We need a cylindrical roller bearing for the slow output shafts of a customer's heavy gearboxes, 3,000 a year. It sits at the free end: another bearing locates the shaft and takes the thrust, and ours has to let the shaft creep 1.5 mm either way as it warms up. The working load is 45 kN radial at 100 rpm for 20,000 hours. Now and then there's a 400 kN radial peak with the shaft standing or barely turning. The oil gets to 100 °C.

The gearbox is fixed. The shaft is solid steel, 150 mm n6, with a 160 mm shoulder. The housing bore is 190 mm H7, with 40 mm between its shoulder and a flat cover, both open inside 183 mm. Shoulder fillets go up to 1.1 mm. Use the normal ISO tolerance class on bore and outside. Oil comes from one port in the middle of the seat, and the fitter can't see it once the bearing is going in. The housing does the sealing. Some housings come out up to 0.3 mm short between shoulder and cover, so the fitter has to be able to take that up on a surface grinder without getting grit near the running parts. One person carries the bearing to the shaft and slides it on, and it mustn't spill its rollers on the way.

We're a bearing ring shop, and assembly is by hand at one bench. Our grinding wheels won't hold an edge sharper than 0.5 mm radius, so allow for that.

# The design

**What the gearbox asks**

1. **Ratings.** 20,000 h at 100 rpm is 120 million turns. At 45 kN that needs a dynamic rating of 45 × 120^0.3 = 189 kN. The 400 kN peak comes at or near standstill, so the static rating must exceed it.

2. **Shaft movement.** The brief asks for 1.5 mm each way. I design for 2 mm, which leaves 0.5 mm for setting the shaft. Dimensions along the axis are taken from the middle of the 40 mm seat, with the cover at the front.

**Filling a 20 mm radial space**

3. **No cage.** A cage that keeps 2 mm between 9 mm rollers leaves room for 48 in a row. The ratings would then be about 389 kN static and 174 kN dynamic, and both are too low. Without a cage, 59 fit on the 170.55 mm pitch circle with 4.5 mm of total gap. The price is rubbing between neighbours, about 0.9 m/s at 100 rpm, which suits only a slow shaft.

4. **Two short rows.** One row with the same contact length would need rollers 23.2 mm long, 2.6 times their diameter, which are harder to keep square. The oil also arrives in the middle of the seat, so its holes would open into the rollers' path. Two rows of 12.4 mm rollers leave a space there.

5. **9 mm rollers.** At 6 mm, 89 would fit in a row, but the dynamic rating would be at most 179 kN. At 12 mm, only about 4 mm would remain for each ring, before any grooves. With 9 mm the inner ring is 5.75 mm thick under its tracks and the outer ring 5.2 mm.

6. **Ratings reached.** Rounded corners of 0.8 mm leave 10.8 mm of contact per roller.
   - Static, ISO 76: 44 × (1 − 9/170.55) × 2 × 59 × 10.8 × 9 = 478 kN.
   - Dynamic, ISO 281: 1.1 × 75 × (2 × 10.8)^(7/9) × 59^(3/4) × 9^(29/27) = 203 kN.

**Letting the shaft creep**

7. **Ribs on the inner ring only.** Ribs on both rings would hold the shaft to a few hundredths of a millimetre. Here three inner ribs guide the rollers, with 0.04 mm of end play, and carry both rows along a plain outer raceway of 179.6 mm.

8. **Row position.** The rows are centred 8.9 mm each side of the middle, so their contact runs from 3.5 to 14.3 mm. At 2 mm forward the front row's contact reaches 16.3 mm, where the raceway ends. The inner end of the back row's contact then reaches 1.5 mm, the edge of the oil holes.

9. **Clearance.** The inner track is 161.5 mm, which leaves 0.1 mm of radial clearance. The tightest n6 fit is 0.077 mm and swells the track by up to 0.072 mm, so about 0.03 mm remains.

**Taking up a short housing**

10. **A separate ring at the front.** Shims can't shorten a bearing, and grinding a one-piece outer ring would put grit beside the rollers. So the outer ring is 36.5 mm wide, and a loose ring of 3.5 mm makes up the 40 mm. The fitter grinds only that ring's front face.

11. **A wide bore in the loose ring.** The front row's ends stand 1.4 mm behind the joint, so a ring that reached into their path would touch them before 1.5 mm of travel. A recess in one face would clear them only until someone fitted the ring backwards. So the bore is 181.5 mm right through, which clears the 179.6 mm raceway either way round.

**Oil from a port nobody can see**

12. **Groove and holes.** A groove round the outside, 6.6 mm wide and 1 mm deep, meets the port at any angle. Three 3 mm holes lead from it to the space between the rows.

**Keeping 118 rollers in**

13. **A hidden wire ring.** Without a stop, the plain outer ring would slide off and the rollers would fall out. A split ring of 3.5 × 0.8 mm spring wire sits in a groove 0.7 mm deep between the rows. The rows meet it at 2.3 mm nominal travel, or 2.18 mm with the play against us. It takes handling forces only.

**Making the pieces**

- **Inner and outer rings:** 100Cr6 tube, turned, hardened to 61 HRC and ground. Hardening distorts thin rings, so every seat and running face is ground afterwards. The outer ring's grooves and holes are cut while it is soft. The inner ring has a round undercut beside each rib flank for the wheel's edge. A square corner can't be cut there, so the undercut runs into the flank at the tool's 0.5 mm radius, which the rollers' 0.8 mm corners clear.
- **Rollers:** 354,000 a year justifies cold-heading from 100Cr6 wire, then hardening, tumbling and grinding. The corners are rounded so that the die fills. Between the straight middle and each corner, a taper 1.2 mm long drops 0.006 mm on radius to ease the edge stress.
- **Loose ring:** 100Cr6, turned in one chucking, parted off, hardened, then ground on both faces and the outside.
- **Retaining ring:** spring wire coiled on edge to 182.5 mm free diameter. Closing it into the raceway strains it by 0.03 %, so it springs back fully.
- **Bought in:** tube and wire only.

**Assembly at the bench**

1. Wash the pieces, gauge both raceways and choose the roller size group that gives 0.1 mm clearance.
2. Lay the inner ring on its back, on a block at least 3 mm high that fits inside the outer ring's bore. Grease the tracks and lay in the back row.
3. Centre the retaining ring on that row's ends, then lay in the front row.
4. Push the outer ring over, back end first. A cone with a 182.6 mm mouth closes the retaining ring, and the back row supports it until it springs into its groove, with the outer ring 2.3 mm past flush.
5. Check running, clearance and travel. Oil the bearing and pack the loose ring with it. Stick the label that calls for heat-proof gloves on the box.

**Check against the brief**

- **Shaft creep, 1.5 mm each way:** met, with the loose ring either way round. Contact stays on the raceway to 2 mm.
- **400 kN peak:** the static rating of 478 kN gives a factor of 1.2. To be tested at the ends of travel, where part of a row passes over the oil groove or the outer ring's rounded corner and has no housing behind it.
- **20,000 h:** (203/45)^(10/3) = 152 million turns, or 25,000 h by calculation. To be tested in the customer's oil.
- **100 °C oil:** met by the bearing steel, which is tempered at 180 °C. The running clearance on the tightest shaft is to be tested warm.
- **Seats:** met at 150, 190 and 40 mm nominal. The 1.8 mm bore corners and 1.6 mm outside corners clear the 1.1 mm fillets. The 165 mm ribs stand above the 160 mm shoulder and pass through the 183 mm openings. The normal ISO class allows 0 to −0.025 mm on the bore and 0 to −0.030 mm on the outside, which grinding must hold and gauging has yet to show.
- **Housing 0.3 mm short:** met. The loose ring goes from 3.5 to 3.2 mm.
- **Oil port at any angle:** met, but the retaining ring crosses each hole and leaves 4.7 of its 7.1 mm² open. Larger holes would enter the rollers' path at full travel.
- **No spilled rollers:** met once assembled, and at 2.6 kg one person can carry the bearing. The n6 shaft is an interference fit, so the fitter warms the whole bearing about 60 °C above the shaft to slide it on: 150 × 0.000012 × 60 = 0.11 mm of growth, against 0.077 mm. With the shaft at 20 °C the bearing is then at 80 °C, which burns bare skin, so a label on the box, not in the model yet, tells the fitter to wear heat-proof gloves. The loose ring travels separately.
- **3,000 a year by hand:** to be tested. Laying in 118 rollers sets the pace.

**Weak spots**

- The thin rings need a solid shaft and a full housing bore behind them to carry the rated load.
- An inner ring running about 14 °C hotter than the outer uses up the clearance left on the tightest shaft. This stays open until the customer tells us the real difference. If it comes near 14 °C, we must choose smaller rollers for more clearance.
- The loose ring's wide bore leaves only 4.25 mm between bore and outside, and so slim a ring may distort more in hardening.
- The free retaining ring enters the cone with only 0.05 mm a side, so it must be centred with care. One coiled over 182.6 mm may not enter, so limits on its diameter, or a sleeve to close it, have to be settled before release. Once seated it can't be reached, so the bearing isn't meant to be taken apart.

design.py (build123d, millimetres) builds the pieces and their assembly, and ends with product, the parts list, where each made piece names the folder of its shop programs. Its other words: bodies: what moves as one, the first standing still; joins: how the copies of a body hold; joints: a tree, each at 0 in the pose drawn; stops: copies that meet at the end of a range; couples: gears, screws, belts and cables; order: each copy with the way it comes from, and how far; show: about six seconds of the product at work; stands: false if it is held, hung or bolted down; mounted: what a wall, door or bench holds; beside: lies by the product; part_of: the larger machine; carries: the load of its use; yearly: how many are made in a year; spec: the ratings, loads, sizes and flows of such a product.

FILE: design.py
"""Double-row full-complement cylindrical roller bearing, non-locating, with a loose side ring.

Rated 478 kN static (ISO 76) and 203 kN dynamic (ISO 281). In its 40 mm seat the inner ring floats
2 mm each way with both rows on the raceway. A second bearing locates the shaft and takes its thrust.
Each piece is drawn about the z axis, its front face toward +z.
"""
from math import cos, radians, sin

from build123d import *


# Seats for shaft and housing, ISO 15 dimension series 48
BORE = 150
OUTSIDE = 190
WIDTH = 40
BORE_CORNER, CORNER = 1.8, 1.6  # after grinding, both still clear a seat's fillet of 1.1
EDGE = 0.2
FLOAT = 2  # in service, each way from flush faces

# Rollers
ROLLERS = 59  # in each row
ROLLER_D = 9
ROLLER_L = 12.4
ROLLER_CORNER = 0.8
RELIEF_L, RELIEF = 2, 0.01
CLEARANCE = 0.1  # radial, ISO 5753 normal group; some is left on a p6 shaft
END_PLAY = 0.04

# Loose ring: clamped to the outer ring's front, it makes up the width
LOOSE_BORE = 181.5  # clears the rollers' path either way round
LOOSE_W = 3.5  # kept thin, which leaves the outer ring raceway for the forward float
LOOSE_BORE_CORNER = 1

# Outer ring
OUTER_RACE = 179.6
OUTER_FRONT = WIDTH / 2 - LOOSE_W
LEAD_IN_L, LEAD_IN = 3, 1.5  # cone at the back, closes the free retaining ring
OIL_GROOVE_R, OIL_GROOVE = 6, 1  # on the middle of the full width
OIL_HOLES, OIL_HOLE_D = 3, 3  # between the rows' paths, open on both sides of the retaining ring
SEAT_D, SEAT_W = 181, 1  # groove for the retaining ring

# Inner ring: at full float the front row's line of contact ends with the outer raceway
INNER_RACE = OUTER_RACE - 2 * ROLLER_D - CLEARANCE
RIB_D = 165
ROW = OUTER_FRONT - EDGE - FLOAT - (ROLLER_L / 2 - ROLLER_CORNER)  # a centre rib parts the two rows
TRACK = ROLLER_L + END_PLAY
# The round grinding undercut at each rib runs out flush with the ground flank, not behind it
UNDERCUT_R, UNDERCUT = 0.5, 0.1
PITCH_D = (INNER_RACE + OUTER_RACE) / 2

# Retaining ring of round-edged flat wire, sprung outward midway between the rows, for handling only
WIRE_W, WIRE_T, WIRE_EDGE = 3.5, 0.8, 0.2
GAP, FREE_GAP = 5, 8  # degrees, fitted and free
TRAVEL = ROW - ROLLER_L / 2 - WIRE_T / 2  # each way from flush, until a row meets it

AXIS_Z = OUTSIDE / 2
SLID = FLOAT
OUTER_TURN = 75
LOOSE_X, LOOSE_Y, LOOSE_TURN = -6.5, -60, -4


def section(bore, outside, back, front):
    """A ring's rectangular section, in a sketch of radius and height."""
    with Locations((bore / 2, back)):
        Rectangle((outside - bore) / 2, front - back, align=Align.MIN)


def make_inner_ring():
    with BuildPart() as ring:
        with BuildSketch(Plane.XZ) as profile:
            section(BORE, RIB_D, -WIDTH / 2, WIDTH / 2)
            fillet(profile.vertices().group_by(Axis.X)[0], BORE_CORNER)
            with Locations((INNER_RACE / 2, ROW), (INNER_RACE / 2, -ROW)):
                Rectangle(ROLLER_D, TRACK - 2 * UNDERCUT_R, align=(Align.MIN, Align.CENTER), mode=Mode.SUBTRACT)
                with Locations((ROLLER_D / 2 - UNDERCUT, 0)):
                    with GridLocations(0, TRACK - 2 * UNDERCUT_R, 1, 2):
                        SlotOverall(ROLLER_D, 2 * UNDERCUT_R, mode=Mode.SUBTRACT)
            chamfer(profile.vertices().group_by(Axis.X)[-1], EDGE)
        revolve(axis=Axis.Z)
    return ring.part


def make_outer_ring():
    with BuildPart() as ring:
        with BuildSketch(Plane.XZ) as profile:
            section(OUTER_RACE, OUTSIDE, -WIDTH / 2, OUTER_FRONT)
            fillet(profile.vertices().group_by(Axis.X)[-1], CORNER)
            chamfer(profile.vertices().group_by(Axis.X)[0].sort_by(Axis.Y)[-1], EDGE)
            with Locations((OUTER_RACE / 2, -WIDTH / 2)):
                Polygon((0, 0), (LEAD_IN, 0), (0, LEAD_IN_L), align=None, mode=Mode.SUBTRACT)
            with Locations((OUTSIDE / 2 - OIL_GROOVE + OIL_GROOVE_R, 0)):
                Circle(OIL_GROOVE_R, mode=Mode.SUBTRACT)
            with Locations((OUTER_RACE / 2, 0)):
                Rectangle(SEAT_D - OUTER_RACE, SEAT_W, mode=Mode.SUBTRACT)
        revolve(axis=Axis.Z)
        with PolarLocations(OUTSIDE / 2, OIL_HOLES):
            with Locations(Rot(0, 90, 0)):
                Hole(OIL_HOLE_D / 2, OUTSIDE - OUTER_RACE)
    return ring.part


def make_roller():
    with BuildPart() as roller:
        with BuildSketch(Plane.XZ) as profile:
            r, end = ROLLER_D / 2, ROLLER_L / 2
            Polygon((0, -end), (r - RELIEF, -end), (r, RELIEF_L - end), (r, end - RELIEF_L),
                    (r - RELIEF, end), (0, end), align=None)
            fillet(profile.vertices().group_by(Axis.X)[1], ROLLER_CORNER)
        revolve(axis=Axis.Z)
    return roller.part


def make_retaining_ring():
    with BuildPart() as ring:
        with BuildSketch(Plane.XZ) as profile:
            section(SEAT_D - 2 * WIRE_W, SEAT_D, -WIRE_T / 2, WIRE_T / 2)
            fillet(profile.vertices(), WIRE_EDGE)
        revolve(axis=Axis.Z, revolution_arc=360 - GAP)
    return ring.part


def make_loose_ring():
    with BuildPart() as ring:
        with BuildSketch(Plane.XZ) as profile:
            section(LOOSE_BORE, OUTSIDE, 0, LOOSE_W)
            fillet(profile.vertices().group_by(Axis.X)[-1].sort_by(Axis.Y)[-1], CORNER)
            fillet(profile.vertices().group_by(Axis.X)[0].sort_by(Axis.Y)[-1], LOOSE_BORE_CORNER)
            chamfer([profile.vertices().group_by(Axis.X)[side].sort_by(Axis.Y)[0] for side in (0, -1)], EDGE)
        revolve(axis=Axis.Z)
    return ring.part


def roller_centres():
    """Front row, then back row, each from the lowest roller on."""
    angles = [radians(360 * i / ROLLERS) for i in range(ROLLERS)]
    return [(PITCH_D / 2 * sin(a), y, AXIS_Z - PITCH_D / 2 * cos(a)) for y in (-ROW, ROW) for a in angles]


if __name__ == "__main__":
    upright = Rot(90, 0, 0)
    outer = Location((0, SLID, AXIS_Z)) * upright
    roller = make_roller()
    assembly = Compound(children=[
        outer * Rot(0, 0, OUTER_TURN) * make_outer_ring(),  # Outer ring-1
        outer * make_retaining_ring(),  # Retaining ring-1
        Location((0, 0, AXIS_Z)) * upright * make_inner_ring(),  # Inner ring-1
        *[Location(centre) * upright * roller for centre in roller_centres()],  # Roller
        Location((LOOSE_X, LOOSE_Y, AXIS_Z), (0, 0, LOOSE_TURN)) * upright * make_loose_ring(),  # Loose ring-1
    ])

STEEL = {"material": "bearing steel 100Cr6", "finish": "steel"}
ALONG = [0, 1, 0]
CENTRE = [0, 0, AXIS_Z]
ROLLER_AT = {f"Roller-{i}": centre for i, centre in enumerate(roller_centres(), 1)}
LEADER, *FOLLOWERS = ROLLER_AT
FRONT_STOP, BACK_STOP = SLID - TRAVEL, SLID + TRAVEL
ROLLING = {"friction": True, "planet": True}
FILL = [{"put": [name], "from": [x, 0, z - AXIS_Z], "travel": 2 * ROLLER_D} for name, (x, _, z) in ROLLER_AT.items()]

product = {
    "name": "Double-row full-complement cylindrical roller bearing 150 x 190 x 40",
    "yearly": 3000,
    "pieces": {
        "Outer ring": {"folder": "outer_ring", **STEEL},
        "Inner ring": {"folder": "inner_ring", **STEEL},
        "Roller": {"folder": "roller", **STEEL},
        "Loose ring": {"folder": "loose_ring", **STEEL},
        "Retaining ring": {"folder": "retaining_ring", "material": "spring steel", "finish": "steel"},
    },
    "bodies": {
        "outer": ["Outer ring-1", "Retaining ring-1"],
        "inner": ["Inner ring-1"],
        "roller set": [LEADER],
        **{name: [name] for name in FOLLOWERS},
    },
    # The outer ring's cone closes the retaining ring, which then springs 0.7 mm into its groove
    "joins": [["Retaining ring-1", "Outer ring-1", "snap"]],
    "joints": [
        {"name": "shaft", "type": "turn-slide", "on": "outer", "moves": "inner",
         "at": CENTRE, "axis": ALONG, "range": [FRONT_STOP, BACK_STOP]},
        {"name": "orbit", "type": "hinge", "on": "inner", "moves": "roller set", "at": CENTRE, "axis": ALONG},
        *[{"name": f"spin {name}", "type": "hinge", "on": "roller set", "moves": name,
           "at": ROLLER_AT[name], "axis": ALONG} for name in FOLLOWERS],
    ],
    "stops": [
        {"joint": "shaft.slide", "at": FRONT_STOP, "between": [f"Roller-{ROLLERS + 1}", "Retaining ring-1"]},
        {"joint": "shaft.slide", "at": BACK_STOP, "between": [LEADER, "Retaining ring-1"]},
    ],
    "couples": [
        {"follows": "orbit", "drive": "shaft.turn", "ratio": -OUTER_RACE / (INNER_RACE + OUTER_RACE),
         "between": [FOLLOWERS[0], "Outer ring-1"], **ROLLING},
        *[{"follows": f"spin {name}", "drive": "orbit", "ratio": INNER_RACE / ROLLER_D,
           "between": [name, "Inner ring-1"], **ROLLING} for name in FOLLOWERS],
    ],
    # Built with the axis upright. Grease holds the rollers, and the retaining ring is centred on the
    # back row, which backs it while the outer ring goes on cone first
    "order": [
        {"put": ["Inner ring-1"]},
        *FILL[ROLLERS:],
        {"put": ["Retaining ring-1"], "from": [0, -1, 0], "travel": WIDTH},
        *FILL[:ROLLERS],
        {"put": ["Outer ring-1"], "from": [0, -1, 0], "travel": WIDTH + SLID},
        {"put": ["Loose ring-1"], "from": [0, -1, 0], "travel": WIDTH},  # supplied loose
    ],
    "show": [
        {"move": {"shaft.slide": SLID}, "seconds": 0.8},
        {"move": {"shaft.turn": 360}, "seconds": 4, "steady": True},
        {"move": {"shaft.slide": SLID + FLOAT}, "seconds": 0.5},
        {"move": {"shaft.slide": 0}, "seconds": 0.8},
    ],
    "carries": [{"on": ["Inner ring-1"], "newtons": 467500}],
    "stands": False,
    "mounted": ["Outer ring-1"],  # in use a housing bore holds it all round
    "spec": {"grams": 2607},
    "beside": ["Loose ring-1"],
    "part_of": "gearbox",
}
